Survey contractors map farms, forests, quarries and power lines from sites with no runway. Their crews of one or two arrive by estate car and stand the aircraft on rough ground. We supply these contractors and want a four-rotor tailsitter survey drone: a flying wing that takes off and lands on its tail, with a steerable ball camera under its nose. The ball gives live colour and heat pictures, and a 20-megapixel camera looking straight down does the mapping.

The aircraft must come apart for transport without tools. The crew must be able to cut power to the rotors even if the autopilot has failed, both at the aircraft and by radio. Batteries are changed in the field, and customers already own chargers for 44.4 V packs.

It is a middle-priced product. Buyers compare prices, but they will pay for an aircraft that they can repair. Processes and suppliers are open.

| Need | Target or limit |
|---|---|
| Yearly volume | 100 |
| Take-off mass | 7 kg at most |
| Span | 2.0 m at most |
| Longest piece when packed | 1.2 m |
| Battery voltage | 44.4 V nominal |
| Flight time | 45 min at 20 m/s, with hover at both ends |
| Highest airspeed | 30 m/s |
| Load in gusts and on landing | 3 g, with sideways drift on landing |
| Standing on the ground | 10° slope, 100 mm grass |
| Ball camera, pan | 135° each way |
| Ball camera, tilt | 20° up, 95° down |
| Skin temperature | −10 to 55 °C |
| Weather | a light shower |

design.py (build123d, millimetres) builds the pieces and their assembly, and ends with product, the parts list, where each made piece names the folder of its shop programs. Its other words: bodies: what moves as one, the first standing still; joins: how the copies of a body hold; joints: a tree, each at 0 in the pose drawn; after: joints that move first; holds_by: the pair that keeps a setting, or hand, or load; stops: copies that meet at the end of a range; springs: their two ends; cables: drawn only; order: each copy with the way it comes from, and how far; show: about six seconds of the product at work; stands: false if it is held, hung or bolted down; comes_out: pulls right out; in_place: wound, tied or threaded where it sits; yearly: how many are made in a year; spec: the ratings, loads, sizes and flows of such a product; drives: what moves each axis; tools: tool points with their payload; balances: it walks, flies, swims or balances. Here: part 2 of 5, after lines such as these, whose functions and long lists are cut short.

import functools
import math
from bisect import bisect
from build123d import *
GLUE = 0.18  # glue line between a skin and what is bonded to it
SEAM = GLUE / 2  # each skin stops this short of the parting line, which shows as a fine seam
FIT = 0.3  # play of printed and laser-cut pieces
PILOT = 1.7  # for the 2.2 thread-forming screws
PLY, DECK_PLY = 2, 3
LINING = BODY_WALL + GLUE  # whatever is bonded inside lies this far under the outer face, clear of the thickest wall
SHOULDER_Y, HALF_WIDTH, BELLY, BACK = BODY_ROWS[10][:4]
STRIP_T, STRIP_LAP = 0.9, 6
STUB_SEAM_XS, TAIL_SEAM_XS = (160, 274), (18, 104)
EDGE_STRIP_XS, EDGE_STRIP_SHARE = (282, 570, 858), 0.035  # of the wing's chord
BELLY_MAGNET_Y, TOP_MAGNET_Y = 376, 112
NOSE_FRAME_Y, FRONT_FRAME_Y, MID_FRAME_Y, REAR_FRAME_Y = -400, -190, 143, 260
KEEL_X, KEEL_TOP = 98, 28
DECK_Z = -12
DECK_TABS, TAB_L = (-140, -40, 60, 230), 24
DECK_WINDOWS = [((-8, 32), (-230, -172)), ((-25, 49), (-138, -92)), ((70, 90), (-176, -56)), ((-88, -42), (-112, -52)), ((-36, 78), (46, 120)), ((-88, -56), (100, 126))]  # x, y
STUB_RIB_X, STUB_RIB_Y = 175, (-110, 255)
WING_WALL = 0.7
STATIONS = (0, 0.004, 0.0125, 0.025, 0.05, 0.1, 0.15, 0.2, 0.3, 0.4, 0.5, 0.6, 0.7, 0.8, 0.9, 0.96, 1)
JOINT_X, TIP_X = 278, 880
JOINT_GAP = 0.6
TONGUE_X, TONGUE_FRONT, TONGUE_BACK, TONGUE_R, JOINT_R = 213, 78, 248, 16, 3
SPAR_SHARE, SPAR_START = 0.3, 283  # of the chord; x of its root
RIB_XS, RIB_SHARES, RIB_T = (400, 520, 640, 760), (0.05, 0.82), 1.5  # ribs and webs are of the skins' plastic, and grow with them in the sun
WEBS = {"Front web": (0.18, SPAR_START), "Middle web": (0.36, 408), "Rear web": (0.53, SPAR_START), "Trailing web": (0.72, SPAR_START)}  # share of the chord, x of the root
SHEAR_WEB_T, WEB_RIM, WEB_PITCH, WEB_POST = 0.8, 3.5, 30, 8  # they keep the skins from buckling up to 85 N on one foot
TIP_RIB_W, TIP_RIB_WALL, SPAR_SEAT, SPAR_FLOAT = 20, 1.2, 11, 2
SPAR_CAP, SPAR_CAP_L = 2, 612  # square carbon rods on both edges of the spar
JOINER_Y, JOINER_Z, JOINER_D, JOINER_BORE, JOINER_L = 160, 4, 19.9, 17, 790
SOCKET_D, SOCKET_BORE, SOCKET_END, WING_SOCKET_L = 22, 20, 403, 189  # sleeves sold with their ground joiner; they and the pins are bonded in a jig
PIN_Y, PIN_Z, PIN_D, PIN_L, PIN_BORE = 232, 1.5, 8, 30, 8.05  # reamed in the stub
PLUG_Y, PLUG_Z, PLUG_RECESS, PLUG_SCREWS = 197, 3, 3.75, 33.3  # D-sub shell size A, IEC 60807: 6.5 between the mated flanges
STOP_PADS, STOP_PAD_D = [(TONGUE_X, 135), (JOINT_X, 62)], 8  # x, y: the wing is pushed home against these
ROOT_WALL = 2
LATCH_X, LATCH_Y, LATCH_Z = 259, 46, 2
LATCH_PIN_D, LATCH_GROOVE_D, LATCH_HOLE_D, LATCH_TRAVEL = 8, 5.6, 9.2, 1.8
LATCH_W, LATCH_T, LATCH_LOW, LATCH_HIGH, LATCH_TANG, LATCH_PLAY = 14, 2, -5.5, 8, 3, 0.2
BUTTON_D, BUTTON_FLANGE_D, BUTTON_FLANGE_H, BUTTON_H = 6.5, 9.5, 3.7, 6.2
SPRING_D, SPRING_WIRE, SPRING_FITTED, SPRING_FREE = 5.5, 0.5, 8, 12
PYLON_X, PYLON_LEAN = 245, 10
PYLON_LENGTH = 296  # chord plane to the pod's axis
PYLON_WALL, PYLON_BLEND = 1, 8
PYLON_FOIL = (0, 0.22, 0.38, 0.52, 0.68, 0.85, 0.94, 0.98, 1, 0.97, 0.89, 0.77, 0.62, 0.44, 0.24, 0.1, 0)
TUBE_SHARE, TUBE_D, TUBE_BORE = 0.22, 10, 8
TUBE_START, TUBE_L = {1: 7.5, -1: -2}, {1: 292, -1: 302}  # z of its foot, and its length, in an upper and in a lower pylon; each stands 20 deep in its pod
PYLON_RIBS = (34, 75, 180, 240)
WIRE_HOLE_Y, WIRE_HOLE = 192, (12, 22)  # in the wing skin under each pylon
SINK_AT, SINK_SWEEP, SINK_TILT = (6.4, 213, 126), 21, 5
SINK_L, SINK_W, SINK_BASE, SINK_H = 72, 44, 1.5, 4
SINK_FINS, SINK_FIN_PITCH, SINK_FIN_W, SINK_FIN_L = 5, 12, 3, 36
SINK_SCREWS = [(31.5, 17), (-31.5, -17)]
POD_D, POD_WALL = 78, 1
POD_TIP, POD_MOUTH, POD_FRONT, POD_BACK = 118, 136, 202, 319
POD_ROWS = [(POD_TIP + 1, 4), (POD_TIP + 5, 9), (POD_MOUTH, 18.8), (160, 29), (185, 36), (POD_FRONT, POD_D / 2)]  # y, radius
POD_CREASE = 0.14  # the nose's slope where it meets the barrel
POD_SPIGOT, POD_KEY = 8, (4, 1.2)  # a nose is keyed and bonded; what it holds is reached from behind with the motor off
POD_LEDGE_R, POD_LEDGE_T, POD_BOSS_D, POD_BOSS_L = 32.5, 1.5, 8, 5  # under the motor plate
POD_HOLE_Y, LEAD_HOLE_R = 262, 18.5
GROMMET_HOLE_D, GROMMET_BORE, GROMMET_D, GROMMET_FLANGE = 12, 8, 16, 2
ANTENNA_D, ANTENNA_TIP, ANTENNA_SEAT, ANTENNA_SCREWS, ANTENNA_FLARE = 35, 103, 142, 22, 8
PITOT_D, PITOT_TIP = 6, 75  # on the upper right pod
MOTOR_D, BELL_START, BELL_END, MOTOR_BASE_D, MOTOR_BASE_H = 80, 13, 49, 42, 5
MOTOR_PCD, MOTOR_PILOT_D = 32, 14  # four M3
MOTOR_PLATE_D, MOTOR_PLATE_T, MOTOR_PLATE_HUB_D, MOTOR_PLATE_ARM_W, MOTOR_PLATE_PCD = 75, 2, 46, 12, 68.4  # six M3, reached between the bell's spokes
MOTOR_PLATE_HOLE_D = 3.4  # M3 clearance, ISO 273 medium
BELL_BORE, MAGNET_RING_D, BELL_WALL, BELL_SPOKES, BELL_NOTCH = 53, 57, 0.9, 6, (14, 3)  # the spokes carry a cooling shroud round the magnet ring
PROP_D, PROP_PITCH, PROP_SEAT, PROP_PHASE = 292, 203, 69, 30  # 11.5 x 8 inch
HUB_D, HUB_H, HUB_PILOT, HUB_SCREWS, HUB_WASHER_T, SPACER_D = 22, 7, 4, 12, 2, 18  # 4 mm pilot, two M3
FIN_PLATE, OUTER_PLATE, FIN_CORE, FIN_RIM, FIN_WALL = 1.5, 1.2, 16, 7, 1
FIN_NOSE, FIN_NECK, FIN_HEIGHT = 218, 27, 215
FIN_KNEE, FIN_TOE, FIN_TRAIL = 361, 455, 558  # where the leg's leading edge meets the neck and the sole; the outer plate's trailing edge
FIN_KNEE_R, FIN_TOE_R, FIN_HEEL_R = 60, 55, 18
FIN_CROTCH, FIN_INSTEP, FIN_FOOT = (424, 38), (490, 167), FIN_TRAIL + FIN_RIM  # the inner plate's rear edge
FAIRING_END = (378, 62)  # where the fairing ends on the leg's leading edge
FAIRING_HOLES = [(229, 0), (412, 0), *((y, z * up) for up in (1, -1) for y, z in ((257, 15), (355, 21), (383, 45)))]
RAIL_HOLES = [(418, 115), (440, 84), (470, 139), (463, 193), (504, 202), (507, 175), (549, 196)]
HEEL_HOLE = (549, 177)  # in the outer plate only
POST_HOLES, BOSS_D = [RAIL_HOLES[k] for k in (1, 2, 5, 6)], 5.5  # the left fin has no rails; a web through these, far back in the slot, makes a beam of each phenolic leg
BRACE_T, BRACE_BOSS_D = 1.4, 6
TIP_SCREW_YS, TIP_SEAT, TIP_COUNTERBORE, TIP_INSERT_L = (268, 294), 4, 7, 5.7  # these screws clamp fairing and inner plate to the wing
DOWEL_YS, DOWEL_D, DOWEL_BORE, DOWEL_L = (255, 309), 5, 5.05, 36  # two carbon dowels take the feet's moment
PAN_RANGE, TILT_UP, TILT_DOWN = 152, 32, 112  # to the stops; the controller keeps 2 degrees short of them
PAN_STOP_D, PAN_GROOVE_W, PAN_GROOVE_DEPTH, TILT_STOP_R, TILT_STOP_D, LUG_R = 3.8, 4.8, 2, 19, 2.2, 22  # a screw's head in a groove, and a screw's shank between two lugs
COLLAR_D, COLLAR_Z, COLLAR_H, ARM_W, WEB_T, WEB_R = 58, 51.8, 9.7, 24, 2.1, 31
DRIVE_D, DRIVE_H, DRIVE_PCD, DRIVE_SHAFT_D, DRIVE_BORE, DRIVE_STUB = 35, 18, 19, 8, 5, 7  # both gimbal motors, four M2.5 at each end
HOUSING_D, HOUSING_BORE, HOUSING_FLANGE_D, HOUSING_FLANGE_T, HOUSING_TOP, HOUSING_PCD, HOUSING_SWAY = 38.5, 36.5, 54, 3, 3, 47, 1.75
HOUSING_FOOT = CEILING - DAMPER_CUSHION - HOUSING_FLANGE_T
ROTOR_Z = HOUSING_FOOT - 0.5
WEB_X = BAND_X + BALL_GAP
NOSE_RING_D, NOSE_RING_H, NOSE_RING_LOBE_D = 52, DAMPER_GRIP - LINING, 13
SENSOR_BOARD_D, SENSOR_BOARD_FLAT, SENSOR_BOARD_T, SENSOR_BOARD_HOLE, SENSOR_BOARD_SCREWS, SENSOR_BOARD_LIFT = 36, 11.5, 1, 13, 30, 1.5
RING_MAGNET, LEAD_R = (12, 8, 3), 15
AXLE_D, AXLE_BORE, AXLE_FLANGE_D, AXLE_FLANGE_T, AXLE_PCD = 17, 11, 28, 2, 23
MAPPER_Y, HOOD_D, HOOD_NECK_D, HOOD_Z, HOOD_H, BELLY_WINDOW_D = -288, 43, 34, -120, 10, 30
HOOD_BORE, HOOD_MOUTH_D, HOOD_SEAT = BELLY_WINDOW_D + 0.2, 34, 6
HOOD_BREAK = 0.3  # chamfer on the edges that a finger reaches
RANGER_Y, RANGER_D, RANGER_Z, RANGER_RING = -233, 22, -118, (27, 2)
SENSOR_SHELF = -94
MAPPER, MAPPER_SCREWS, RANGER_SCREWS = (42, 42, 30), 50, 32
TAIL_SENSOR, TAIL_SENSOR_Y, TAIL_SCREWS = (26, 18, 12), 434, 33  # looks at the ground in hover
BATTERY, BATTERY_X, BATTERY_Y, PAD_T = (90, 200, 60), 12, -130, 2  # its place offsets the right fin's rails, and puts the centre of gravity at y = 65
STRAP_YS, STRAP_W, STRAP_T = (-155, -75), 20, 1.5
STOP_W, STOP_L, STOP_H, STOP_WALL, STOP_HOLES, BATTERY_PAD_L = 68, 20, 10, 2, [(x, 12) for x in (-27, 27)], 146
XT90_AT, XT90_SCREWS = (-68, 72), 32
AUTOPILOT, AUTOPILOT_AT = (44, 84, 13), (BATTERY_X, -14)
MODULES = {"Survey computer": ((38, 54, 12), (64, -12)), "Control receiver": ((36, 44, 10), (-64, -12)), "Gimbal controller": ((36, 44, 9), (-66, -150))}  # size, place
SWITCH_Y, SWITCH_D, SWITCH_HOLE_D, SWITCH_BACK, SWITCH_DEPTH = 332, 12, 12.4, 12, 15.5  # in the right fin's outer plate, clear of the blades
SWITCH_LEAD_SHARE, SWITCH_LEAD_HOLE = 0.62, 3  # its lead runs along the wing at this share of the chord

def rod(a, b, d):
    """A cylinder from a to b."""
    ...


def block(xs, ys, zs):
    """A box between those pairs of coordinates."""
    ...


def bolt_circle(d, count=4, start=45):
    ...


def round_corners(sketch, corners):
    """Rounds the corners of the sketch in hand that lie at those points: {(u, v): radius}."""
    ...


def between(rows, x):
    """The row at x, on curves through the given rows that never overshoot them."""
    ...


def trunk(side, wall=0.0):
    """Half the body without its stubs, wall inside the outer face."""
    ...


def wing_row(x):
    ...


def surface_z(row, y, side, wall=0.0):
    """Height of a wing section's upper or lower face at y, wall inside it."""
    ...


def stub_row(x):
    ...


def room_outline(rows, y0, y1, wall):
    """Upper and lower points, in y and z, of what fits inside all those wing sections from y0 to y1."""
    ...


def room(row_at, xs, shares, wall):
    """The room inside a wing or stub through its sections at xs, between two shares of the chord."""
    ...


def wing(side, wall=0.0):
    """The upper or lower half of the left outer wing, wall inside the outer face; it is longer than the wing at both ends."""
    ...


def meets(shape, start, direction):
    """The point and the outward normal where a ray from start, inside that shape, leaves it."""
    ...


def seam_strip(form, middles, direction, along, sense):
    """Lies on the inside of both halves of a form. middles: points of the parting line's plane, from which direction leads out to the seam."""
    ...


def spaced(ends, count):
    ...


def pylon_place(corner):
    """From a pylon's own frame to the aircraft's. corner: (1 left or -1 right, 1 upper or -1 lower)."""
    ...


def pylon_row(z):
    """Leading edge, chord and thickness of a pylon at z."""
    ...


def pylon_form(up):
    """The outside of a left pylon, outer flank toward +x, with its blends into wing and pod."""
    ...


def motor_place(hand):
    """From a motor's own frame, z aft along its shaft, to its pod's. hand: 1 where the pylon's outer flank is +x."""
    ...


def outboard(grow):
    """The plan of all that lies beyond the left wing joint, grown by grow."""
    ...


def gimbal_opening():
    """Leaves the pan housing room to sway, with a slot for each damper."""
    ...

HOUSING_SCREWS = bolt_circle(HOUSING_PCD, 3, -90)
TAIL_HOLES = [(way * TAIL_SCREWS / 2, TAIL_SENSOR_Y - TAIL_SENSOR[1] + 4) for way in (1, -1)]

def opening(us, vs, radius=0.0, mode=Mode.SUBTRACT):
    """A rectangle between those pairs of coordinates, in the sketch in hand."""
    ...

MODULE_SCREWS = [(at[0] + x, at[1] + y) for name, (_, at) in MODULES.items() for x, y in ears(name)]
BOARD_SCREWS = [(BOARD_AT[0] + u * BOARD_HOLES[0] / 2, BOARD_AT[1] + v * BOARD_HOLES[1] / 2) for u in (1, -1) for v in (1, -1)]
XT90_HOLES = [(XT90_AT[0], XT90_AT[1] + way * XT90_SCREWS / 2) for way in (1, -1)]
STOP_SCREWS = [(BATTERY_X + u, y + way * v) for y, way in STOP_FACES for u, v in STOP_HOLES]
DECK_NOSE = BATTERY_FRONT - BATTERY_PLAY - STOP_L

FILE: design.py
def make_deck():
    """The battery hangs under it, and the electronics stand on it. A tongue reaches through the front bulkhead to the battery's front stop."""
    front, rear = FRONT_FRAME_Y + PLY, REAR_FRAME_Y
    with BuildPart() as deck:
        with BuildSketch() as face:
            opening((-KEEL_X, KEEL_X), (front, rear), mode=Mode.ADD)
            opening((-TAB_L, TAB_L), (rear, rear + PLY), mode=Mode.ADD)
            opening((BATTERY_X - STOP_W / 2, BATTERY_X + STOP_W / 2), (DECK_NOSE, front + 10), 4, Mode.ADD)
            for y in DECK_TABS:
                opening((-KEEL_X - PLY, KEEL_X + PLY), (y - TAB_L / 2, y + TAB_L / 2), mode=Mode.ADD)
            for left in (1, -1):
                for y in STRAP_YS:
                    opening((BATTERY_X + left * (BATTERY[0] / 2 - 0.5), BATTERY_X + left * (BATTERY[0] / 2 + STRAP_T + 1)), (y - STRAP_W / 2 - 1, y + STRAP_W / 2 + 1), 1)
                opening((left * 6, left * 88), (136, rear - 12), 14)
            for us, vs in DECK_WINDOWS:
                opening(us, vs, 8)
            for (width, length, _), at in [*MODULES.values(), (AUTOPILOT, AUTOPILOT_AT)]:
                with Locations(at):
                    RectangleRounded(width - 14, min(length - 12, 48), 6, mode=Mode.SUBTRACT)
            opening((XT90_AT[0] - 5.75, XT90_AT[0] + 5.75), (XT90_AT[1] - 11.25, XT90_AT[1] + 11.25), 1)
            with Locations(*MODULE_SCREWS, *BOARD_SCREWS, *XT90_HOLES, *STOP_SCREWS):
                Circle(1.6, mode=Mode.SUBTRACT)
        extrude(face.sketch, amount=DECK_PLY)
    return deck.part


def rib_outline(rows, y0, y1, inward):
    upper, lower = room_outline(rows, y0, y1, inward)
    with BuildSketch() as outline:
        with BuildLine():
            Spline(upper)
            Line(upper[-1], lower[-1])
            Spline(lower)
            Line(lower[0], upper[0])
        make_face()
    return outline.sketch


def make_stub_rib():
    rows = [stub_row(STUB_RIB_X), stub_row(STUB_RIB_X + PLY)]
    with BuildPart() as rib:
        with BuildSketch() as face:
            add(rib_outline(rows, *STUB_RIB_Y, LINING))
            with Locations((JOINER_Y, JOINER_Z)):
                Circle((SOCKET_D + FIT) / 2, mode=Mode.SUBTRACT)
            with Locations((PLUG_Y + 1, PLUG_Z)):
                SlotOverall(36, 13, mode=Mode.SUBTRACT)  # wing leads
            with Locations((42, JOINER_Z + 1)):
                with GridLocations(66, 0, 3, 1):
                    SlotOverall(56, 18, mode=Mode.SUBTRACT)
        extrude(face.sketch, amount=PLY)
    return rib.part


def plug_seat(face, way):
    """The pad that takes half of the wing plug in a joint face at x = face, and its recess, window and screw holes. way: into the piece."""
    deep = lambda a, b: (face + way * a, face + way * b)
    pad = block(deep(0, 10), (PLUG_Y - 22, PLUG_Y + 22), (-20, 30))
    holes = [block(deep(-1, PLUG_RECESS), (PLUG_Y - 20, PLUG_Y + 20), (PLUG_Z - 6.6, PLUG_Z + 6.6)), block(deep(0, 11), (PLUG_Y - 14, PLUG_Y + 14), (PLUG_Z - 5.6, PLUG_Z + 5.6))]
    return pad, holes + [rod(*((x, PLUG_Y + v * PLUG_SCREWS / 2, PLUG_Z) for x in deep(0, 11)), PILOT) for v in (1, -1)]


def lead_in(at, way, d):
    """A chamfer of 0.5 at the mouth of a bore of diameter d."""
    return Solid.make_cone(d / 2 + 0.5, d / 2, 0.5, Plane(at, z_dir=way))


@functools.cache
def make_left_stub_end():
    """Closes the stub round the wing's tongue, and houses the latch."""
    face, tongue = JOINT_X - JOINT_GAP / 2, TONGUE_X - JOINT_GAP / 2
    pad, plug_holes = plug_seat(tongue, -1)
    with BuildPart() as end:
        with BuildSketch():
            add(outboard(JOINT_GAP / 2 + ROOT_WALL))
            opening((LATCH_X - 13, JOINT_X), (LATCH_Y - LATCH_W / 2 - 2, LATCH_Y + LATCH_W / 2 + 2), mode=Mode.ADD)
            add(outboard(JOINT_GAP / 2), mode=Mode.SUBTRACT)
            opening((0, JOINT_X), (-100, 400), mode=Mode.INTERSECT)
        extrude(amount=30, both=True)
        add([pad, rod((tongue - 14, JOINER_Y, JOINER_Z), (tongue, JOINER_Y, JOINER_Z), SOCKET_D + 3), rod((tongue - 16, PIN_Y, PIN_Z), (tongue, PIN_Y, PIN_Z), PIN_D + 4)])
        add(room(stub_row, (194, 206, 218, 230, 242, 254, 266, 279), (0.03, 0.88), LINING), mode=Mode.INTERSECT)
        add(plug_holes, mode=Mode.SUBTRACT)
        for x, y, z, d, depth in ((tongue, JOINER_Y, JOINER_Z, SOCKET_D + FIT, 15), (tongue, PIN_Y, PIN_Z, PIN_BORE, 17), (face, LATCH_Y, LATCH_Z, LATCH_PIN_D + FIT, 33)):
            add([rod((x - depth, y, z), (x, y, z), d), lead_in((x, y, z), (-1, 0, 0), d)], mode=Mode.SUBTRACT)
        # the latch plate's slot, the button's bore and the spring's pocket, all from below
        add(block(*((at - size / 2 - LATCH_PLAY, at + size / 2 + LATCH_PLAY) for at, size in ((LATCH_X, LATCH_T), (LATCH_Y, LATCH_W))), (-20, LATCH_HIGH + LATCH_TRAVEL)), mode=Mode.SUBTRACT)
        add(rod((LATCH_X, LATCH_Y, -20), (LATCH_X, LATCH_Y, LATCH_LOW + LATCH_TRAVEL + FIT), BUTTON_FLANGE_D + 2 * LATCH_PLAY), mode=Mode.SUBTRACT)
        add(rod((LATCH_X, LATCH_Y, -20), (LATCH_X, LATCH_Y, LATCH_HIGH + SPRING_FITTED), SPRING_D + 0.6), mode=Mode.SUBTRACT)
    return end.part


def mirrored(piece):
    with BuildPart() as other:
        add(piece)
        mirror(about=Plane.YZ, mode=Mode.REPLACE)
    return other.part


def make_right_stub_end():
    return mirrored(make_left_stub_end())


LATCH_HOLE_Z = LATCH_Z + LATCH_GROOVE_D / 2 - LATCH_HOLE_D / 2  # the hole's upper edge lies in the pin's groove


def make_latch_plate():
    """Drawn across and up, about the pin's line at the chord plane."""
    with BuildPart() as plate:
        with BuildSketch() as face:
            opening((-LATCH_W / 2, LATCH_W / 2), (LATCH_LOW, LATCH_HIGH), 1, Mode.ADD)
            opening((-1.6, 1.6), (LATCH_HIGH - 1, LATCH_HIGH + LATCH_TANG), 0.6, Mode.ADD)  # centres the spring
            with Locations((0, LATCH_HOLE_Z)):
                Circle(LATCH_HOLE_D / 2, mode=Mode.SUBTRACT)
        extrude(face.sketch, amount=LATCH_T)
    return plate.part


def turned(profile):
    """A round piece from its half section: (radius, z) points."""
    with BuildPart() as piece:
        with BuildSketch(Plane.XZ):
            Polygon(*profile, align=None)
        revolve(axis=Axis.Z)
    return piece.part


BUTTON_PROFILE = [(0, 0), (BUTTON_FLANGE_D / 2 - 0.3, 0), (BUTTON_FLANGE_D / 2, 0.3), (BUTTON_FLANGE_D / 2, BUTTON_FLANGE_H), (BUTTON_D / 2, BUTTON_FLANGE_H), (BUTTON_D / 2, BUTTON_H - 0.3),
                  (BUTTON_D / 2 - 0.3, BUTTON_H), (0, BUTTON_H)]


def make_latch_button():
    return turned(BUTTON_PROFILE)


def make_latch_spring():
    return tube(SPRING_D, SPRING_D - 2 * SPRING_WIRE, SPRING_FITTED)


def tube(d, bore, length):
    with BuildPart() as piece:
        with BuildSketch():
            Circle(d / 2)
            Circle(bore / 2, mode=Mode.SUBTRACT)
        extrude(amount=length)
    return piece.part


def make_nose_ring():
    """Bonded over the gimbal's opening; with the skin, it fills the waists of the dampers."""
    with BuildPart() as ring:
        with BuildSketch():
            Circle(NOSE_RING_D / 2)
            with Locations(*HOUSING_SCREWS):
                Circle(NOSE_RING_LOBE_D / 2)
            add(gimbal_opening(), mode=Mode.SUBTRACT)
        extrude(amount=NOSE_RING_H)
    return ring.part


MAPPER_HOLES = [(way * MAPPER_SCREWS / 2, MAPPER_Y) for way in (1, -1)]
RANGER_HOLES = [(way * RANGER_SCREWS / 2, RANGER_Y) for way in (1, -1)]


def make_sensor_bracket():
    """Bonded on the belly behind the two round fittings."""
    with BuildPart() as bracket:
        with BuildSketch(Plane.XY.offset(BELLY)):
            for y, d, spread in ((MAPPER_Y, HOOD_NECK_D, MAPPER_SCREWS), (RANGER_Y, RANGER_D, RANGER_SCREWS)):
                with Locations((0, y)):
                    Circle(d / 2 + 3)
                    SlotCenterToCenter(spread, 7)
            opening((-RANGER_D / 2, RANGER_D / 2), (MAPPER_Y, RANGER_Y), mode=Mode.ADD)
            for y, d in ((MAPPER_Y, HOOD_NECK_D), (RANGER_Y, RANGER_D)):
                with Locations((0, y)):
                    Circle((d + FIT) / 2, mode=Mode.SUBTRACT)
        extrude(amount=SENSOR_SHELF - BELLY)
        add(trunk(-1, LINING), mode=Mode.INTERSECT)
        with Locations(*((x, y, SENSOR_SHELF) for x, y in MAPPER_HOLES + RANGER_HOLES)):
            Hole(PILOT / 2, 5.6)
    return bracket.part


HOOD_TOP = SENSOR_SHELF - 1 - HOOD_Z
HOOD_PROFILE = [(HOOD_MOUTH_D / 2 + HOOD_BREAK, 0), (HOOD_D / 2 - 1, 0), (HOOD_D / 2, 1), (HOOD_D / 2, HOOD_H - HOOD_BREAK), (HOOD_D / 2 - HOOD_BREAK, HOOD_H),
                (HOOD_NECK_D / 2, HOOD_H), (HOOD_NECK_D / 2, HOOD_TOP - 0.4), (HOOD_NECK_D / 2 - 0.4, HOOD_TOP),
                (HOOD_NECK_D / 2 - 1, HOOD_TOP), (HOOD_NECK_D / 2 - 1, HOOD_SEAT + 1.5), (HOOD_BORE / 2 - 1.5, HOOD_SEAT + 1.5), (HOOD_BORE / 2 - 1.5, HOOD_SEAT), (HOOD_BORE / 2, HOOD_SEAT),
                (HOOD_BORE / 2, HOOD_SEAT - 1.5 + HOOD_BREAK), (HOOD_BORE / 2 + HOOD_BREAK, HOOD_SEAT - 1.5), (HOOD_MOUTH_D / 2, HOOD_SEAT - 1.5), (HOOD_MOUTH_D / 2, HOOD_BREAK)]


def make_lens_hood():
    return turned(HOOD_PROFILE)


TAIL_SEAT = 0.6


def make_tail_bracket():
    """Bonded in the tip of the tail, under the landing sensor; its two arms back the seam."""
    arm = seam_strip(trunk, [(x, BELLY_MAGNET_Y, 0) for x in spaced(TAIL_SEAM_XS, 18)], (0, 1, 0), (1, 0, 0), -1)
    half, front = TAIL_SCREWS / 2 + 4, TAIL_SENSOR_Y - TAIL_SENSOR[1]
    with BuildPart() as bracket:
        add(block((-half, half), (front, TAIL_SENSOR_Y + 5), (-5, -SEAM)))
        add(trunk(-1, LINING + STRIP_T / 2), mode=Mode.INTERSECT)
        add([block((-half, half), (front, TAIL_SENSOR_Y - 6), (-1, TAIL_SEAT)), arm, arm.mirror(Plane.YZ)])
        with Locations(*((x, y, TAIL_SEAT) for x, y in TAIL_HOLES)):
            Hole(PILOT / 2)
    return bracket.part


BATTERY_TOP = DECK_Z - PAD_T


def make_battery_stop():
    """Under the deck at each end of the battery, which bears on its face at y = 0."""
    with BuildPart() as stop:
        add(block((-STOP_W / 2, STOP_W / 2), (0, STOP_L), (-STOP_WALL, 0)))
        with BuildSketch():
            opening((-STOP_W / 2, STOP_W / 2), (0, STOP_WALL + 1), mode=Mode.ADD)
            for x, y in STOP_HOLES:
                with Locations((x, y / 2 + 2)):
                    SlotCenterToCenter(y - 4, 7, rotation=90)
        extrude(amount=-STOP_H)
        chamfer(stop.edges().group_by(Axis.Z)[0].filter_by(Axis.X).sort_by(Axis.Y)[0], 1)
        with Locations(*STOP_HOLES):
            Hole(1.15, 8.5)
    return stop.part


def pad(width, length):
    with BuildPart() as sheet:
        with BuildSketch():
            RectangleRounded(width, length, 4)
        extrude(amount=PAD_T)
    return sheet.part


def make_battery_pad():
    return pad(BATTERY[0] - 10, BATTERY_PAD_L)


def make_autopilot_pad():
    return pad(*AUTOPILOT[:2])


# ---- Outer wings ----


def tube_point(z):
    """The middle of a pylon's tube at z, in the pylon's frame."""
    lead, chord, _ = pylon_row(z)
    return Vector(0, lead + TUBE_SHARE * chord, z)


TUBE_WAY = (tube_point(1) - tube_point(0)).normalized()


def on_aircraft(corner, point):
    return (pylon_place(corner) * Pos(point)).position


def pylon_openings(side):
    """The holes under a left pylon, for its tube and its leads."""
    level = abs(surface_z(wing_row(PYLON_X), tube_point(0).Y, side))
    at = on_aircraft((1, side), tube_point(level))
    with BuildSketch() as holes:
        with Locations((at.X, at.Y)):
            Circle(TUBE_D / 2 + 1.5)
        with Locations((at.X, WIRE_HOLE_Y)):
            SlotOverall(*WIRE_HOLE[::-1], rotation=90)
    return holes.sketch


@functools.cache
def wing_skin(side):
    with BuildPart() as skin:
        add(wing(side))
        add(wing(side, WING_WALL), mode=Mode.SUBTRACT)
        split(bisect_by=Plane.XY.offset(side * SEAM), keep=Keep.TOP if side > 0 else Keep.BOTTOM)
        with BuildSketch():
            add(outboard(-JOINT_GAP / 2))
            add(pylon_openings(side), mode=Mode.SUBTRACT)
        extrude(amount=40, both=True, mode=Mode.INTERSECT)
    return skin.part


def make_upper_left_wing_skin():
    return wing_skin(1)


def make_lower_left_wing_skin():
    return wing_skin(-1)


def make_upper_right_wing_skin():
    return mirrored(wing_skin(1))


def make_lower_right_wing_skin():
    return mirrored(wing_skin(-1))


def chord_y(x, share):
    _, lead, _, chord = wing_row(x)
    return lead + share * chord


def switch_lead_at(x):
    """Where the arming switch's lead passes a wing section: the middle of the ribs' rear holes."""
    y = chord_y(x, SWITCH_LEAD_SHARE)
    return x, y, (surface_z(wing_row(x), y, 1) + surface_z(wing_row(x), y, -1)) / 2


def spar_y(x):
    return chord_y(x, SPAR_SHARE)


def sweep_of(share):
    return math.atan(chord_y(JOINT_X + 1, share) - chord_y(JOINT_X, share))


def crossing(share, thickness, other):
    """The slot in a sheet of that thickness for the other one, where a rib crosses the spar or a web."""
    return other / math.cos(sweep_of(share)) + thickness * math.tan(sweep_of(share)) + FIT


SPAR_END, WEB_END = TIP_X - TIP_RIB_W + SPAR_SEAT, TIP_X - TIP_RIB_W - 1
SPAR_RUN = 1 / math.cos(sweep_of(SPAR_SHARE))  # along the spar for each mm of span
SPAR_LAP_Z = 4


def span_place(left, share, start, thickness):
    """Spar and webs are drawn along and up from their roots."""
    angle = math.degrees(sweep_of(share))
    return Pos(left * start, chord_y(start, share), 0) * Rot(0, 0, angle if left > 0 else 180 - angle) * Rot(90, 0, 0) * Pos(0, 0, -thickness / 2)


def spar_place(left):
    return span_place(left, SPAR_SHARE, SPAR_START, PLY)


def spar_pocket():
    """The spar is bonded from its root to the first rib. Beyond that it slides in ribs and tip, so the skins can grow and shrink."""
    return spar_place(1) * block((-FIT, (SPAR_END - SPAR_START) * SPAR_RUN + SPAR_FLOAT), (-30, 30), (-FIT / 2, PLY + FIT / 2))


def spar_edge(x, side, inward):
    """A point of the spar, along and up, that lies inward of the glue line under the upper (1) or lower (-1) skin."""
    return Vector((x - SPAR_START) * SPAR_RUN, surface_z(wing_row(x), spar_y(x), side, WING_WALL + GLUE) - side * inward)


def cap_place(side):
    root, tip = (spar_edge(x, side, SPAR_CAP / 2) for x in (SPAR_START, SPAR_END))
    return Location(Plane(root + (tip - root).normalized(), x_dir=tip - root, z_dir=(0, 0, 1)))


def make_wing_spar():
    """The web between the two caps."""
    with BuildPart() as spar:
        with BuildSketch() as face:
            Polygon(*(spar_edge(x, side, SPAR_CAP) for x, side in ((SPAR_START, -1), (SPAR_END, -1), (SPAR_END, 1), (SPAR_START, 1))), align=None)
            for x in RIB_XS:
                middle, slot = (x + RIB_T / 2 - SPAR_START) * SPAR_RUN, crossing(SPAR_SHARE, PLY, RIB_T) + SPAR_FLOAT * (x > RIB_XS[0])
                opening((middle - slot / 2, middle + slot / 2), (SPAR_LAP_Z, 30))
        extrude(face.sketch, amount=PLY)
    return spar.part


def web_edge(x, share, side):
    """Height of a web's upper (1) or lower (-1) edge."""
    return side * min(side * surface_z(wing_row(x), chord_y(x, share) + v, side, WING_WALL + GLUE) for v in (-SHEAR_WEB_T / 2, SHEAR_WEB_T / 2))


def web_middle(x, share):
    return (web_edge(x, share, 1) + web_edge(x, share, -1)) / 2


def wing_web(name):
    """Bonded to both skins, it parts them into narrow panels. The ribs are halved into it from above."""
    share, start = WEBS[name]
    along = lambda x: (x - start) / math.cos(sweep_of(share))
    with BuildPart() as web:
        with BuildSketch() as face:
            Polygon(*((along(x), web_edge(x, share, side)) for x, side in ((start, -1), (WEB_END, -1), (WEB_END, 1), (start, 1))), align=None)
            bays = [start, *(x + RIB_T / 2 for x in RIB_XS if x > start), WEB_END]
            for x in bays[1:-1]:
                slot = crossing(share, SHEAR_WEB_T, RIB_T)
                opening((along(x) - slot / 2, along(x) + slot / 2), (web_middle(x, share), 30))
            for ends in zip(bays, bays[1:]):
                posts = spaced(ends, round((ends[1] - ends[0]) / WEB_PITCH))
                for a, b in zip(posts, posts[1:]):
                    height = math.floor(web_edge(b, share, 1) - web_edge(b, share, -1) - 2 * WEB_RIM)
                    if height >= WEB_RIM:
                        with Locations((along((a + b) / 2), web_middle((a + b) / 2, share))):
                            SlotOverall(WEB_PITCH - WEB_POST, min(height, WEB_PITCH - WEB_POST - 1), mode=Mode.SUBTRACT)
        extrude(face.sketch, amount=SHEAR_WEB_T)
    return web.part


def make_front_web():
    return wing_web("Front web")


def make_middle_web():
    return wing_web("Middle web")


def make_rear_web():
    return wing_web("Rear web")


def make_trailing_web():
    return wing_web("Trailing web")


def wing_rib(x):
    """Drawn in y and z, and halved into spar and webs from above."""
    row, middle = wing_row(x), x + RIB_T / 2
    with BuildPart() as rib:
        with BuildSketch() as face:
            add(rib_outline([row, wing_row(x + RIB_T)], *(chord_y(x, share) for share in RIB_SHARES), WING_WALL + GLUE))
            slots = [(SPAR_SHARE, PLY, zs) for zs in ((-30, SPAR_LAP_Z), (spar_edge(x + RIB_T, 1, SPAR_CAP + FIT / 2).Y, 30))]  # for the spar and its upper cap
            for share, thickness, zs in slots + [(share, SHEAR_WEB_T, (-30, web_middle(middle, share))) for share, start in WEBS.values() if start < x]:
                half = crossing(share, RIB_T, thickness) / 2
                opening((chord_y(middle, share) - half, chord_y(middle, share) + half), zs)
            for share in (0.12, 0.24, SWITCH_LEAD_SHARE) + (0.445,) * (x > SOCKET_END):
                top, bottom = (surface_z(row, chord_y(x, share), side) for side in (1, -1))
                with Locations((chord_y(x, share), (top + bottom) / 2)):
                    SlotOverall(round(0.07 * row[3]), round(top - bottom - 9), mode=Mode.SUBTRACT)
            if x < SOCKET_END:
                with Locations((JOINER_Y, JOINER_Z)):
                    Circle((SOCKET_D + FIT) / 2, mode=Mode.SUBTRACT)
        extrude(face.sketch, amount=RIB_T)
    return rib.part


@functools.cache
def edge_strip(k):
    """Lies in the wing's leading edge and laps both skins."""
    wires = []
    for x in (EDGE_STRIP_XS[k] + FIT * k, EDGE_STRIP_XS[k + 1]):
        end = chord_y(x, EDGE_STRIP_SHARE)
        laps = [[meets(wing(side, WING_WALL + GLUE), (x, end, side * 0.01), (0, -math.cos(a), side * math.sin(a))) for a in map(math.radians, (1, 8, 17, 28, 42, 62, 90))] for side in (1, -1)]
        hits = laps[0][::-1] + laps[1][1:]
        outer = [point for point, _ in hits]
        inner = [point - Vector(0, normal.Y, normal.Z).normalized() * STRIP_T for point, normal in hits[:5] + hits[-5:]]
        wires.append(Wire([Edge.make_spline(outer, parameters=list(range(len(outer)))), *Wire.make_polygon([outer[-1], *inner[::-1], outer[0]], False).edges()]))
    with BuildPart() as strip:
        add(Solid.make_loft(wires, True))
    return strip.part


def make_inner_left_edge_strip():
    return edge_strip(0)


def make_outer_left_edge_strip():
    return edge_strip(1)


def make_inner_right_edge_strip():
    return mirrored(edge_strip(0))


def make_outer_right_edge_strip():
    return mirrored(edge_strip(1))


def make_first_rib():
    return wing_rib(RIB_XS[0])


def make_second_rib():
    return wing_rib(RIB_XS[1])


def make_third_rib():
    return wing_rib(RIB_XS[2])


def make_fourth_rib():
    return wing_rib(RIB_XS[3])


LATCH_PIN_SEAT = 14  # how deep the latch pin stands in the wing


@functools.cache
def make_left_root_block():
    """Fills the wing's tongue and root: it ties the joiner's socket, both pylon tubes, the spar and the pins together."""
    face, tongue = JOINT_X + JOINT_GAP / 2, TONGUE_X + JOINT_GAP / 2
    pad, plug_holes = plug_seat(tongue, 1)
    tubes = [[on_aircraft((1, up), tube_point(TUBE_START[up]) + TUBE_WAY * s) for s in (-2, 0, 30)] for up in (1, -1)]
    with BuildPart() as root:
        with BuildSketch():
            add(outboard(-JOINT_GAP / 2))
            add(outboard(-JOINT_GAP / 2 - ROOT_WALL), mode=Mode.SUBTRACT)
            opening((0, face + ROOT_WALL + 0.5), (-100, 400), mode=Mode.INTERSECT)
            opening((face, face + ROOT_WALL), (0, 340), mode=Mode.ADD)
            for y in (tube_point(0).Y + 2, PLUG_Y + 21):  # webs under the pylons' feet
                opening((tongue, face), (y - ROOT_WALL / 2, y + ROOT_WALL / 2), mode=Mode.ADD)
            opening((PYLON_X - 1, PYLON_X + 1), (TONGUE_FRONT + 1, JOINER_Y), mode=Mode.ADD)
            opening((face, SPAR_START + 12), (spar_y(SPAR_START) - 3, spar_y(SPAR_START) + 7), mode=Mode.ADD)  # fork for the spar
        extrude(amount=30, both=True)
        add([pad, rod((tongue, JOINER_Y, JOINER_Z), (face + ROOT_WALL, JOINER_Y, JOINER_Z), SOCKET_D + 2.6), rod((tongue, PIN_Y, PIN_Z), (tongue + PIN_L / 2 + 2, PIN_Y, PIN_Z), PIN_D + 4),
             rod((face, LATCH_Y, LATCH_Z), (face + LATCH_PIN_SEAT + 2, LATCH_Y, LATCH_Z), LATCH_PIN_D + 4), *(rod(low, high, TUBE_D + 4) for low, _, high in tubes)])
        add(room(wing_row, (TONGUE_X - 2, JOINT_X + 25), (0.03, 0.88), WING_WALL + GLUE), mode=Mode.INTERSECT)
        add([rod((x - JOINT_GAP / 2, y, JOINER_Z), (x + ROOT_WALL, y, JOINER_Z), STOP_PAD_D) for x, y in STOP_PADS])
        add([*plug_holes, spar_pocket(), rod(switch_lead_at(JOINT_X - 2), switch_lead_at(JOINT_X + 4), SWITCH_LEAD_HOLE), *(rod(seat, high, TUBE_D + FIT) for _, seat, high in tubes)], mode=Mode.SUBTRACT)
        for x, y, z, d, depth in ((tongue, JOINER_Y, JOINER_Z, SOCKET_D + FIT, 80), (tongue, PIN_Y, PIN_Z, PIN_D + FIT, PIN_L / 2), (face, LATCH_Y, LATCH_Z, LATCH_PIN_D + FIT, LATCH_PIN_SEAT)):
            add([rod((x, y, z), (x + depth, y, z), d), lead_in((x, y, z), (1, 0, 0), d)], mode=Mode.SUBTRACT)
    return root.part


def make_right_root_block():
    return mirrored(make_left_root_block())


LATCH_PIN_ROOT = JOINT_X + JOINT_GAP / 2 + LATCH_PIN_SEAT
LATCH_GROOVE = (LATCH_PIN_ROOT - LATCH_X - LATCH_T / 2 - FIT, LATCH_PIN_ROOT - LATCH_X + LATCH_T / 2 + FIT)
LATCH_PIN_L = LATCH_GROOVE[1] + 8
LATCH_PIN_PROFILE = [(0, 0), (LATCH_PIN_D / 2 - 0.4, 0), (LATCH_PIN_D / 2, 0.4), (LATCH_PIN_D / 2, LATCH_GROOVE[0]), (LATCH_GROOVE_D / 2, LATCH_GROOVE[0]), (LATCH_GROOVE_D / 2, LATCH_GROOVE[1]),
                     (LATCH_PIN_D / 2, LATCH_GROOVE[1]), (LATCH_PIN_D / 2, LATCH_GROOVE[1] + 2), (1.75, LATCH_PIN_L), (0, LATCH_PIN_L)]


def make_latch_pin():
    """Its cone lifts the latch plate, which then drops into the groove."""
    return turned(LATCH_PIN_PROFILE)


def make_socket_plug():
    """The stop for the joiner in the far end of a wing's socket."""
    return tube(SOCKET_BORE - FIT, 5, DECK_PLY)


DOWEL_ROOT = TIP_X + FIN_PLATE + FIN_CORE - 0.5 - DOWEL_L

@functools.cache
def make_left_tip_rib():
    """Takes the spar's end, and the dowels and inserts for the fin; between their bosses it is hollow from the wing's side."""
    inner = TIP_X - TIP_RIB_W
    with BuildPart() as hollow:
        add(room(wing_row, (inner - 1, TIP_X - 2), (0.07, 0.7), WING_WALL + GLUE + TIP_RIB_WALL))
        add([block((inner - 2, TIP_X), (y - DOWEL_D, y + DOWEL_D), (-20, 20)) for y in DOWEL_YS], mode=Mode.SUBTRACT)
        add([block((TIP_X - 10, TIP_X), (y - 5, y + 5), (-20, 20)) for y in TIP_SCREW_YS], mode=Mode.SUBTRACT)
        add(spar_place(1) * block((0, TIP_X), (-30, 30), (-2.5, PLY + 2.5)), mode=Mode.SUBTRACT)
    with BuildPart() as rib:
        add(room(wing_row, (inner, TIP_X), (0.04, 0.8), WING_WALL + GLUE))
        add([hollow.part, spar_pocket(), rod((TIP_X, SWITCH_Y, 0), (TIP_X - 8.5, SWITCH_Y, 0), SWITCH_LEAD_HOLE), *(rod((TIP_X, y, 0), (TIP_X - 8.5, y, 0), 4) for y in TIP_SCREW_YS)], mode=Mode.SUBTRACT)
        for y in DOWEL_YS:
            add([rod((TIP_X, y, 0), (DOWEL_ROOT, y, 0), DOWEL_D + FIT), lead_in((TIP_X, y, 0), (-1, 0, 0), DOWEL_D + FIT)], mode=Mode.SUBTRACT)
    return rib.part


def make_right_tip_rib():
    return mirrored(make_left_tip_rib())


# ---- Tip fins: drawn in y and z, and stacked outward ----


def fin_outline(grow=0.0):
    """The outer plate's outline, grown by grow."""
    half = [(FIN_NOSE + FIN_NECK, FIN_NECK), (FIN_KNEE, FIN_NECK), (FIN_TOE, FIN_HEIGHT), (FIN_TRAIL, FIN_HEIGHT)]
    with BuildSketch() as outline:
        Polygon(*((y, -z) for y, z in half), *half[::-1], align=None)
        round_corners(outline, {(y, up * z): r for up in (1, -1) for (y, z), r in zip(half[1:], (FIN_KNEE_R, FIN_TOE_R, FIN_HEEL_R))})
        with Locations((FIN_NOSE + FIN_NECK, 0)):
            Circle(FIN_NECK)
        if grow:
            offset(amount=grow)
    return outline.sketch


def fin_crotch(grow=0.0):
    """What the inner plate leaves open between its two legs."""
    half = [(FIN_CROTCH[0] - grow, FIN_CROTCH[1]), (FIN_INSTEP[0] - grow / 2, FIN_INSTEP[1] + grow), (FIN_FOOT + 20, FIN_INSTEP[1] + grow)]
    with BuildSketch() as crotch:
        Polygon(*((y, -z) for y, z in half), *half[::-1], align=None)
        round_corners(crotch, {(y, up * z): r for up in (1, -1) for (y, z), r in zip(half, (80, 50))})
    return crotch.sketch


LEG_HOLES = [(y, up * z) for up in (1, -1) for y, z in RAIL_HOLES]
INNER_HOLES = FAIRING_HOLES + LEG_HOLES
OUTER_HOLES = INNER_HOLES + [(HEEL_HOLE[0], up * HEEL_HOLE[1]) for up in (1, -1)]
TIP_HOLES = {d: [(y, 0) for y in ys] for d, ys in ((3.2, TIP_SCREW_YS), (DOWEL_D + 0.2, DOWEL_YS), (SWITCH_LEAD_HOLE, (SWITCH_Y,)))}
FIN_SCREW_HEAD = 4.2  # countersunk, 2.2 thread-forming


def countersinks(spots, z):
    with Locations(*((u, v, z) for u, v in spots)):
        CounterSinkHole(1.2, FIN_SCREW_HEAD / 2, counter_sink_angle=90)


def make_outer_fin_plate():
    with BuildPart() as plate:
        extrude(fin_outline(), amount=OUTER_PLATE)
        countersinks(OUTER_HOLES, OUTER_PLATE)
    return plate.part


def make_switch_fin_plate():
    """The right fin's outer plate, which carries the arming switch."""
    with BuildPart() as plate:
        add(make_outer_fin_plate())
        with Locations((SWITCH_Y, 0, OUTER_PLATE)):
            Hole(SWITCH_HOLE_D / 2)
    return plate.part


def make_inner_fin_plate():
    """Its countersunk face lies against the wing tip."""
    with BuildPart() as plate:
        with BuildSketch() as face:
            add(fin_outline())
            opening((FIN_INSTEP[0] + 20, FIN_FOOT), (-FIN_HEIGHT, FIN_HEIGHT), mode=Mode.ADD)
            add(fin_crotch(), mode=Mode.SUBTRACT)
            fillet(face.vertices().group_by(Axis.X)[-1], FIN_HEEL_R + 2)
        extrude(face.sketch, amount=FIN_PLATE)
        countersinks(INNER_HOLES, FIN_PLATE)
        for d, spots in TIP_HOLES.items():
            with Locations(*((y, z, FIN_PLATE) for y, z in spots)):
                Hole(d / 2)
    return plate.part


def fin_rim(inward):
    """The rounded rim that stands between and ahead of the plates."""
    with BuildPart() as rim:
        extrude(fin_outline(FIN_RIM - inward), amount=FIN_CORE / 2 - inward, both=True)
        fillet(rim.faces().filter_by(Axis.Z).edges(), FIN_CORE / 2 - 0.5 - inward)
    return rim.part


def fin_region(leg, inward):
    """The part of the core that the fairing or the upper rail takes; they meet square to the leg's leading edge."""
    slope, (y, z) = (FIN_TOE - FIN_KNEE) / (FIN_HEIGHT - FIN_NECK), FAIRING_END
    z += (inward + FIT / 2) * math.hypot(1, slope) * (1 if leg else -1)
    cut = [(y - 40, z + 40 * slope), (y + 60, z - 60 * slope)]
    with BuildSketch() as region:
        if leg:
            Polygon(*cut, (FIN_FOOT + 5, cut[1][1]), (FIN_FOOT + 5, FIN_HEIGHT + 20), (cut[0][0], FIN_HEIGHT + 20), align=None)
        else:
            Polygon(*((u, -v) for u, v in [(FIN_NOSE - 20, cut[0][1]), *cut]), *cut[::-1], (FIN_NOSE - 20, cut[0][1]), align=None)
        add(fin_crotch(inward + 0.5), mode=Mode.SUBTRACT)
    return region.sketch


def fin_core(leg, holes):
    """A hollow rim with a web down its middle, and a boss at each pair of screws."""
    with BuildPart() as hollow:
        add(fin_rim(FIN_WALL))
        extrude(fin_outline(-3), amount=FIN_CORE, both=True)
        extrude(fin_region(leg, FIN_WALL), amount=FIN_CORE, both=True, mode=Mode.INTERSECT)
        with BuildSketch():
            with Locations(*holes):
                Circle(BOSS_D / 2)
            if not leg:
                with Locations(*((y, 0) for y in TIP_SCREW_YS)):
                    Circle(TIP_COUNTERBORE / 2 + FIN_WALL)
                with Locations(*((y, 0) for y in DOWEL_YS)):
                    Circle(DOWEL_D)
                    Rectangle(2 * FIN_WALL, 2 * (FIN_NECK + FIN_RIM))
        extrude(amount=FIN_CORE, both=True, mode=Mode.SUBTRACT)
        add(block((0, FIN_FOOT), (-300, 300), (-0.45, 0.45)), mode=Mode.SUBTRACT)
    with BuildPart() as core:
        add(fin_rim(0))
        extrude(fin_region(leg, 0), amount=FIN_CORE, both=True, mode=Mode.INTERSECT)
        add(hollow.part, mode=Mode.SUBTRACT)
        with Locations(*holes):
            Hole(PILOT / 2)
        if not leg:
            with Locations(*((y, 0, FIN_CORE / 2) for y in TIP_SCREW_YS)):
                CounterBoreHole(1.7, TIP_COUNTERBORE / 2, FIN_CORE - TIP_SEAT)
            with Locations(*(Location((y, 0, -FIN_CORE / 2), (180, 0, 0)) for y in DOWEL_YS)):
                CounterSinkHole(DOWEL_BORE / 2, DOWEL_BORE / 2 + 0.5, counter_sink_angle=90)  # reamed
            with Locations((SWITCH_Y, 0)):
                Hole(SWITCH_HOLE_D / 2)  # lets the arming switch through the web
    return core.part


def make_tip_fairing():
    return fin_core(False, FAIRING_HOLES)


def make_fin_rail():
    return fin_core(True, RAIL_HOLES + [HEEL_HOLE])


POSTS = [(y, up * z) for up in (1, -1) for y, z in POST_HOLES]


def make_fin_brace():
    """A web between the left fin's plates, with a boss at each pair of screws."""
    with BuildPart() as brace:
        with BuildSketch():
            for a, b in zip(POST_HOLES, POST_HOLES[1:]):
                with Locations((Vector(a) + Vector(b)) / 2):
                    SlotCenterPoint((0, 0), (Vector(b) - Vector(a)) / 2, BRACE_T)
            with Locations(*POST_HOLES):
                Circle(BRACE_BOSS_D / 2)
                Circle(PILOT / 2, mode=Mode.SUBTRACT)
        extrude(amount=FIN_CORE / 2, both=True)
    return brace.part


# ---- The pieces of pylons and pods ----

SINK_PLACE = Pos(SINK_AT) * Rot(-SINK_SWEEP, 0, 0) * Rot(0, 0, SINK_TILT) * Rot(0, 90, 0)  # z out of the flank, x down the pylon


def pylon_room(z):
    """The section of the hollow inside a pylon."""
    lead, chord, thick = pylon_row(z)
    flank = [(thick / 2 * h + 0.8 * s - PYLON_WALL * (1.25 if s < 0.1 else 1), lead + chord * s) for s, h in zip(STATIONS, PYLON_FOIL) if 0.02 < s < 0.95]
    sides = [[Vector(way * x, y, z) for x, y in flank] for way in (1, -1)]
    even = [math.sqrt(s) for s in STATIONS if 0.02 < s < 0.95]
    return Wire([*(Edge.make_spline(side, parameters=even) for side in sides), *(Edge.make_line(sides[0][k], sides[1][k]) for k in (0, -1))])


@functools.cache
def left_pylon(up):
    """With its outer flank toward +x. It is bonded to the wing skin and the pod, round a carbon tube that runs into both."""
    under = wing(up, -GLUE)
    under = pylon_place((1, 1)).inverse() * (under if up > 0 else under.mirror(Plane.XY))
    inside = Solid.make_loft([pylon_room(z) for z in (-12, PYLON_LENGTH - 20)], True)
    with BuildPart() as seat:
        add(SINK_PLACE * block((-SINK_L / 2 - 1.6, SINK_L / 2 + 1.6), (-SINK_W / 2 - 1.6, SINK_W / 2 + 1.6), (-1.5, 10)))
        add([SINK_PLACE * rod((u, v, -5), (u, v, 0), 5.5) for u, v in SINK_SCREWS])
        for z in PYLON_RIBS:
            add(block((-20, 20), (0, tube_point(z).Y + TUBE_D / 2 + 3.5), (z - 1, z + 1)))
    with BuildPart() as pylon:
        add(pylon_form(up))
        add([under, block((-60, 60), (0, 300), (-40, 2))], mode=Mode.SUBTRACT)
        add(rod((0, POD_TIP, PYLON_LENGTH), (0, POD_BACK + 40, PYLON_LENGTH), POD_D + 2 * SEAM), mode=Mode.SUBTRACT)
        add(inside - seat.part, mode=Mode.SUBTRACT)
        add(rod(tube_point(0), tube_point(PYLON_LENGTH), TUBE_D + FIT), mode=Mode.SUBTRACT)
        with BuildSketch(Plane(SINK_PLACE)):
            RectangleRounded(SINK_L + 2 * FIT, SINK_W + 2 * FIT, 2 + FIT)
        extrude(amount=12, mode=Mode.SUBTRACT)
        with BuildSketch(Plane(SINK_PLACE)):
            RectangleRounded(SINK_L - 4, SINK_W - 4, 2)
            with Locations(*SINK_SCREWS):
                Rectangle(6, 6.5, mode=Mode.SUBTRACT)
        extrude(amount=-2, mode=Mode.SUBTRACT)
        add([SINK_PLACE * rod((u, v, -5.5), (u, v, 1), PILOT) for u, v in SINK_SCREWS], mode=Mode.SUBTRACT)
    return pylon.part


def make_upper_left_pylon():
    return left_pylon(1)


def make_lower_left_pylon():
    return mirrored(left_pylon(-1))


def make_lower_right_pylon():
    return left_pylon(-1)


def make_upper_right_pylon():
    return mirrored(left_pylon(1))


def make_heat_sink_a():
    """The speed controller is bonded to its underside; its fins lie along the airflow."""
    with BuildPart() as sink:
        with BuildSketch():
            RectangleRounded(SINK_L, SINK_W, 2)
        extrude(amount=SINK_BASE)
        with BuildSketch(Plane.XY.offset(SINK_BASE)):
            with GridLocations(SINK_FIN_PITCH, 0, SINK_FINS, 1):
                SlotOverall(SINK_FIN_L, SINK_FIN_W, rotation=90 + SINK_SWEEP)
        extrude(amount=SINK_H - SINK_BASE)
        countersinks(SINK_SCREWS, SINK_BASE)
    return sink.part


def make_heat_sink_b():
    return mirrored(make_heat_sink_a())


MOTOR_HOLES = bolt_circle(MOTOR_PCD)
PLATE_HOLES = bolt_circle(MOTOR_PLATE_PCD, BELL_SPOKES, 30)
POD_BORE = POD_D - 2 * POD_WALL


@functools.cache
def pod(hand):
    """The barrel, along y about its own axis, with its pylon toward -z. Its end is square to the canted motor, whose plate sits in it on a ledge."""
    end = Plane(motor_place(hand))
    socket = [tube_point(z) - Vector(0, 0, PYLON_LENGTH) for z in (PYLON_LENGTH - POD_D / 2 - 6, PYLON_LENGTH - 20)]
    with BuildPart() as inside:
        add(rod((0, POD_FRONT, 0), (0, POD_BACK + 20, 0), POD_BORE))
        split(bisect_by=end.offset(-MOTOR_PLATE_T - POD_LEDGE_T), keep=Keep.BOTTOM)
        add([rod(*socket, TUBE_D + 4), block((-POD_KEY[0] / 2, POD_KEY[0] / 2), (POD_FRONT + 1, POD_FRONT + POD_SPIGOT), (-POD_D / 2, POD_KEY[1] - POD_BORE / 2))], mode=Mode.SUBTRACT)
        with BuildSketch(end):
            for spot in PLATE_HOLES:
                with Locations(spot):
                    SlotCenterPoint(Vector(spot).normalized() * 2, Vector(spot).normalized() * 4, POD_BOSS_D)
        extrude(amount=-MOTOR_PLATE_T - POD_BOSS_L, mode=Mode.SUBTRACT)
        with BuildSketch(end):
            Circle(POD_LEDGE_R)
            with Locations(*PLATE_HOLES):
                Circle(POD_BOSS_D / 2, mode=Mode.SUBTRACT)
        extrude(amount=-MOTOR_PLATE_T - POD_LEDGE_T - 1)
    with BuildPart() as barrel:
        add(rod((0, POD_FRONT, 0), (0, POD_BACK + 20, 0), POD_D))
        split(bisect_by=end, keep=Keep.BOTTOM)
        add([inside.part, rod(socket[0], socket[1] + TUBE_WAY, TUBE_D + FIT)], mode=Mode.SUBTRACT)
        with BuildSketch(Plane.XY.offset(-POD_D / 2 - 1)):
            with Locations((0, POD_HOLE_Y)):
                SlotOverall(30, 11, rotation=90)  # leads from the pylon
        extrude(amount=5, mode=Mode.SUBTRACT)
        with Locations(end):
            add([rod((0, 0, -MOTOR_PLATE_T), (0, 0, 0), MOTOR_PLATE_D + FIT), *(rod((x, y, -MOTOR_PLATE_T - POD_BOSS_L - 1), (x, y, 0), 4) for x, y in PLATE_HOLES)], mode=Mode.SUBTRACT)
    return barrel.part


def make_pod_a():
    return pod(1)


def make_pod_b():
    return pod(-1)


ANTENNA_HOLES = [(way * ANTENNA_SCREWS / 2, 0) for way in (1, -1)]


def pod_nose(rows):
    """Drawn along z, which becomes y. It meets the barrel in a crease; a slot in its spigot takes the barrel's key."""
    spigot, end = (POD_BORE - FIT) / 2, POD_FRONT + POD_SPIGOT
    closed = rows[0][0] < POD_MOUTH
    outer = [(0, POD_TIP)] * closed + [(r, y) for y, r in rows]
    inner = [(POD_ROWS[1][1] - 1.5 * POD_WALL, POD_ROWS[1][0])] * closed + [(r - 1.15 * POD_WALL, y) for y, r in POD_ROWS[2:-1]] + [(POD_D / 2 - 2 * POD_WALL, POD_FRONT - 5)]
    with BuildPart() as nose:
        with BuildSketch(Plane.XZ):
            with BuildLine():
                Spline(outer, tangents=[(1, 0) if closed else (0.5, 0.87), (POD_CREASE, 1)], tangent_scalars=[1, 1])
                Polyline(outer[-1], (spigot, POD_FRONT), (spigot, end - 1), (spigot - 0.4, end), (spigot - POD_WALL, end), (spigot - POD_WALL, POD_FRONT - 2), inner[-1])
                Spline(inner)
                Polyline(inner[0], *[(0, inner[0][1] - 2)] * closed, outer[0])
            make_face()
        revolve(axis=Axis.Z)
        add(block((-(POD_KEY[0] + FIT) / 2, (POD_KEY[0] + FIT) / 2), (0, POD_D), (POD_FRONT + 0.5, end)), mode=Mode.SUBTRACT)
    return nose.part


def make_plain_nose():
    return pod_nose(POD_ROWS)


def make_pitot_nose():
    with BuildPart() as nose:
        add(pod_nose(POD_ROWS))
        add(rod((0, 0, POD_TIP + 3), (0, 0, POD_MOUTH), PITOT_D + 4))
        add(rod((0, 0, POD_TIP - 1), (0, 0, POD_MOUTH + 1), PITOT_D + FIT), mode=Mode.SUBTRACT)
    return nose.part


def make_antenna_nose():
    with BuildPart() as nose:
        add(pod_nose(POD_ROWS[2:]))
        add(turned([(0, POD_MOUTH), *((between(POD_ROWS, y)[1] - POD_WALL / 4, y) for y in (POD_MOUTH, ANTENNA_SEAT + 2)), (0, ANTENNA_SEAT + 2)]))
        add(rod((0, 0, POD_MOUTH - 1), (0, 0, ANTENNA_SEAT), ANTENNA_D + FIT), mode=Mode.SUBTRACT)
        add([rod((x, y, ANTENNA_SEAT - 1), (x, y, ANTENNA_SEAT + 3), d) for x, y, d in [(0, 0, 10)] + [(*at, 3.3) for at in ANTENNA_HOLES]], mode=Mode.SUBTRACT)
    return nose.part


def pierced_disc(d, thickness, bore, holes, hole_d):
    with BuildPart() as disc:
        with BuildSketch():
            Circle(d / 2)
            Circle(bore / 2, mode=Mode.SUBTRACT)
            with Locations(*holes):
                Circle(hole_d / 2, mode=Mode.SUBTRACT)
        extrude(amount=thickness)
    return disc.part


def make_motor_plate():
    """The motor is screwed to it metal on metal, and both go into the pod as one; its arms centre it there."""
    with BuildPart() as plate:
        with BuildSketch():
            with PolarLocations(MOTOR_PLATE_D / 4, BELL_SPOKES, 30):
                Rectangle(MOTOR_PLATE_D / 2 + 1, MOTOR_PLATE_ARM_W)
            Circle(MOTOR_PLATE_D / 2, mode=Mode.INTERSECT)
            Circle(MOTOR_PLATE_HUB_D / 2)
            Circle(MOTOR_PILOT_D / 2 + 0.1, mode=Mode.SUBTRACT)
            with Locations((0, LEAD_HOLE_R)):
                Circle(GROMMET_HOLE_D / 2 + 5)
                Circle(GROMMET_HOLE_D / 2, mode=Mode.SUBTRACT)
            with Locations(*MOTOR_HOLES, *PLATE_HOLES):
                Circle(MOTOR_PLATE_HOLE_D / 2, mode=Mode.SUBTRACT)
        extrude(amount=MOTOR_PLATE_T)
    return plate.part


HUB_HOLES = [(way * HUB_SCREWS / 2, 0) for way in (1, -1)]
SPACER_L = PROP_SEAT - BELL_END
SPACER_PROFILE = [(0, 0), (SPACER_D / 2 - 0.4, 0), (SPACER_D / 2, 0.4), (SPACER_D / 2, SPACER_L - 0.4), (SPACER_D / 2 - 0.4, SPACER_L), (HUB_PILOT / 2 - 0.02, SPACER_L), (HUB_PILOT / 2 - 0.02, SPACER_L + 4.6),
                  (HUB_PILOT / 2 - 0.42, SPACER_L + 5), (0, SPACER_L + 5)]
SPACER_BORE_DEPTH = 7


def make_propeller_spacer():
    """Centres the propeller on the motor's stub, clear of the bell."""
    with BuildPart() as spacer:
        add(turned(SPACER_PROFILE))
        add([rod((x, y, 0), (x, y, SPACER_L), 3.2) for x, y in HUB_HOLES] + [rod((0, 0, 0), (0, 0, SPACER_BORE_DEPTH), HUB_PILOT)], mode=Mode.SUBTRACT)
    return spacer.part


def make_propeller_washer():
    return pierced_disc(HUB_D - 2, HUB_WASHER_T, HUB_PILOT, HUB_HOLES, 3.2)


# ---- Gimbal: drawn about the ball's centre, looking along -y ----

DRIVE_HOLES = bolt_circle(DRIVE_PCD)
SENSOR_HOLES = bolt_circle(SENSOR_BOARD_SCREWS, 2, 0)
AXLE_HOLES = bolt_circle(AXLE_PCD, 3, -90)
PAN_STOP = (0, HOUSING_PCD / 2)
TILT_STOP = bolt_circle(2 * TILT_STOP_R, 1, (TILT_DOWN - TILT_UP) / 2)[0]  # y and z in the idler's web
HOUSING_FLOOR = ROTOR_Z + DRIVE_H - HOUSING_FOOT
HOUSING_H = HOUSING_FLOOR + HOUSING_TOP + SENSOR_BOARD_LIFT
HOUSING_RECESS_D, HOUSING_HOLE_D, LEAD_HOLE_D = 26.6, DRIVE_SHAFT_D + 1, 4
HOUSING_PROFILE = [(HOUSING_BORE / 2 + 0.3, 0), (HOUSING_FLANGE_D / 2, 0), (HOUSING_FLANGE_D / 2, HOUSING_FLANGE_T), (HOUSING_D / 2, HOUSING_FLANGE_T), (HOUSING_D / 2, HOUSING_H - 0.5),
                   (HOUSING_D / 2 - 0.5, HOUSING_H), (HOUSING_RECESS_D / 2, HOUSING_H), (HOUSING_RECESS_D / 2, HOUSING_H - SENSOR_BOARD_LIFT), (HOUSING_HOLE_D / 2, HOUSING_H - SENSOR_BOARD_LIFT),
                   (HOUSING_HOLE_D / 2, HOUSING_FLOOR), (HOUSING_BORE / 2, HOUSING_FLOOR), (HOUSING_BORE / 2, 0.3)]
SUNK_HEAD_D = 5.6  # ISO 10642 M2.5


def make_pan_housing():
    """A cup that reaches up into the nose and holds the pan motor's stator."""
    with BuildPart() as housing:
        add(turned(HOUSING_PROFILE))
        with Locations(*((x, y, HOUSING_H - SENSOR_BOARD_LIFT) for x, y in DRIVE_HOLES)):
            CounterSinkHole(1.35, SUNK_HEAD_D / 2, HOUSING_TOP + 1, 90)
        with Locations(*((x, y, HOUSING_FLANGE_T) for x, y in [*HOUSING_SCREWS, PAN_STOP])):
            Hole(1, HOUSING_FLANGE_T)  # M2
        add([rod((x, y, HOUSING_FLOOR), (x, y, HOUSING_H), d) for x, y, d in [(0, LEAD_R, LEAD_HOLE_D)] + [(*at, 2) for at in SENSOR_HOLES]], mode=Mode.SUBTRACT)
    return housing.part


def make_angle_board():
    """Two Hall sensors, a quarter turn apart, read the ring magnet in its middle."""
    with BuildPart() as board:
        add(pierced_disc(SENSOR_BOARD_D, SENSOR_BOARD_T, SENSOR_BOARD_HOLE, SENSOR_HOLES, 2.2))
        split(bisect_by=Plane.XZ.offset(-SENSOR_BOARD_FLAT))
    return board.part


WEB_OUT = WEB_X + WEB_T
BOSS_X = WEB_X + HOUSING_TOP + SENSOR_BOARD_LIFT  # the seats of the tilt angle board and of the idler axle
COLLAR_FLOOR = 2.7
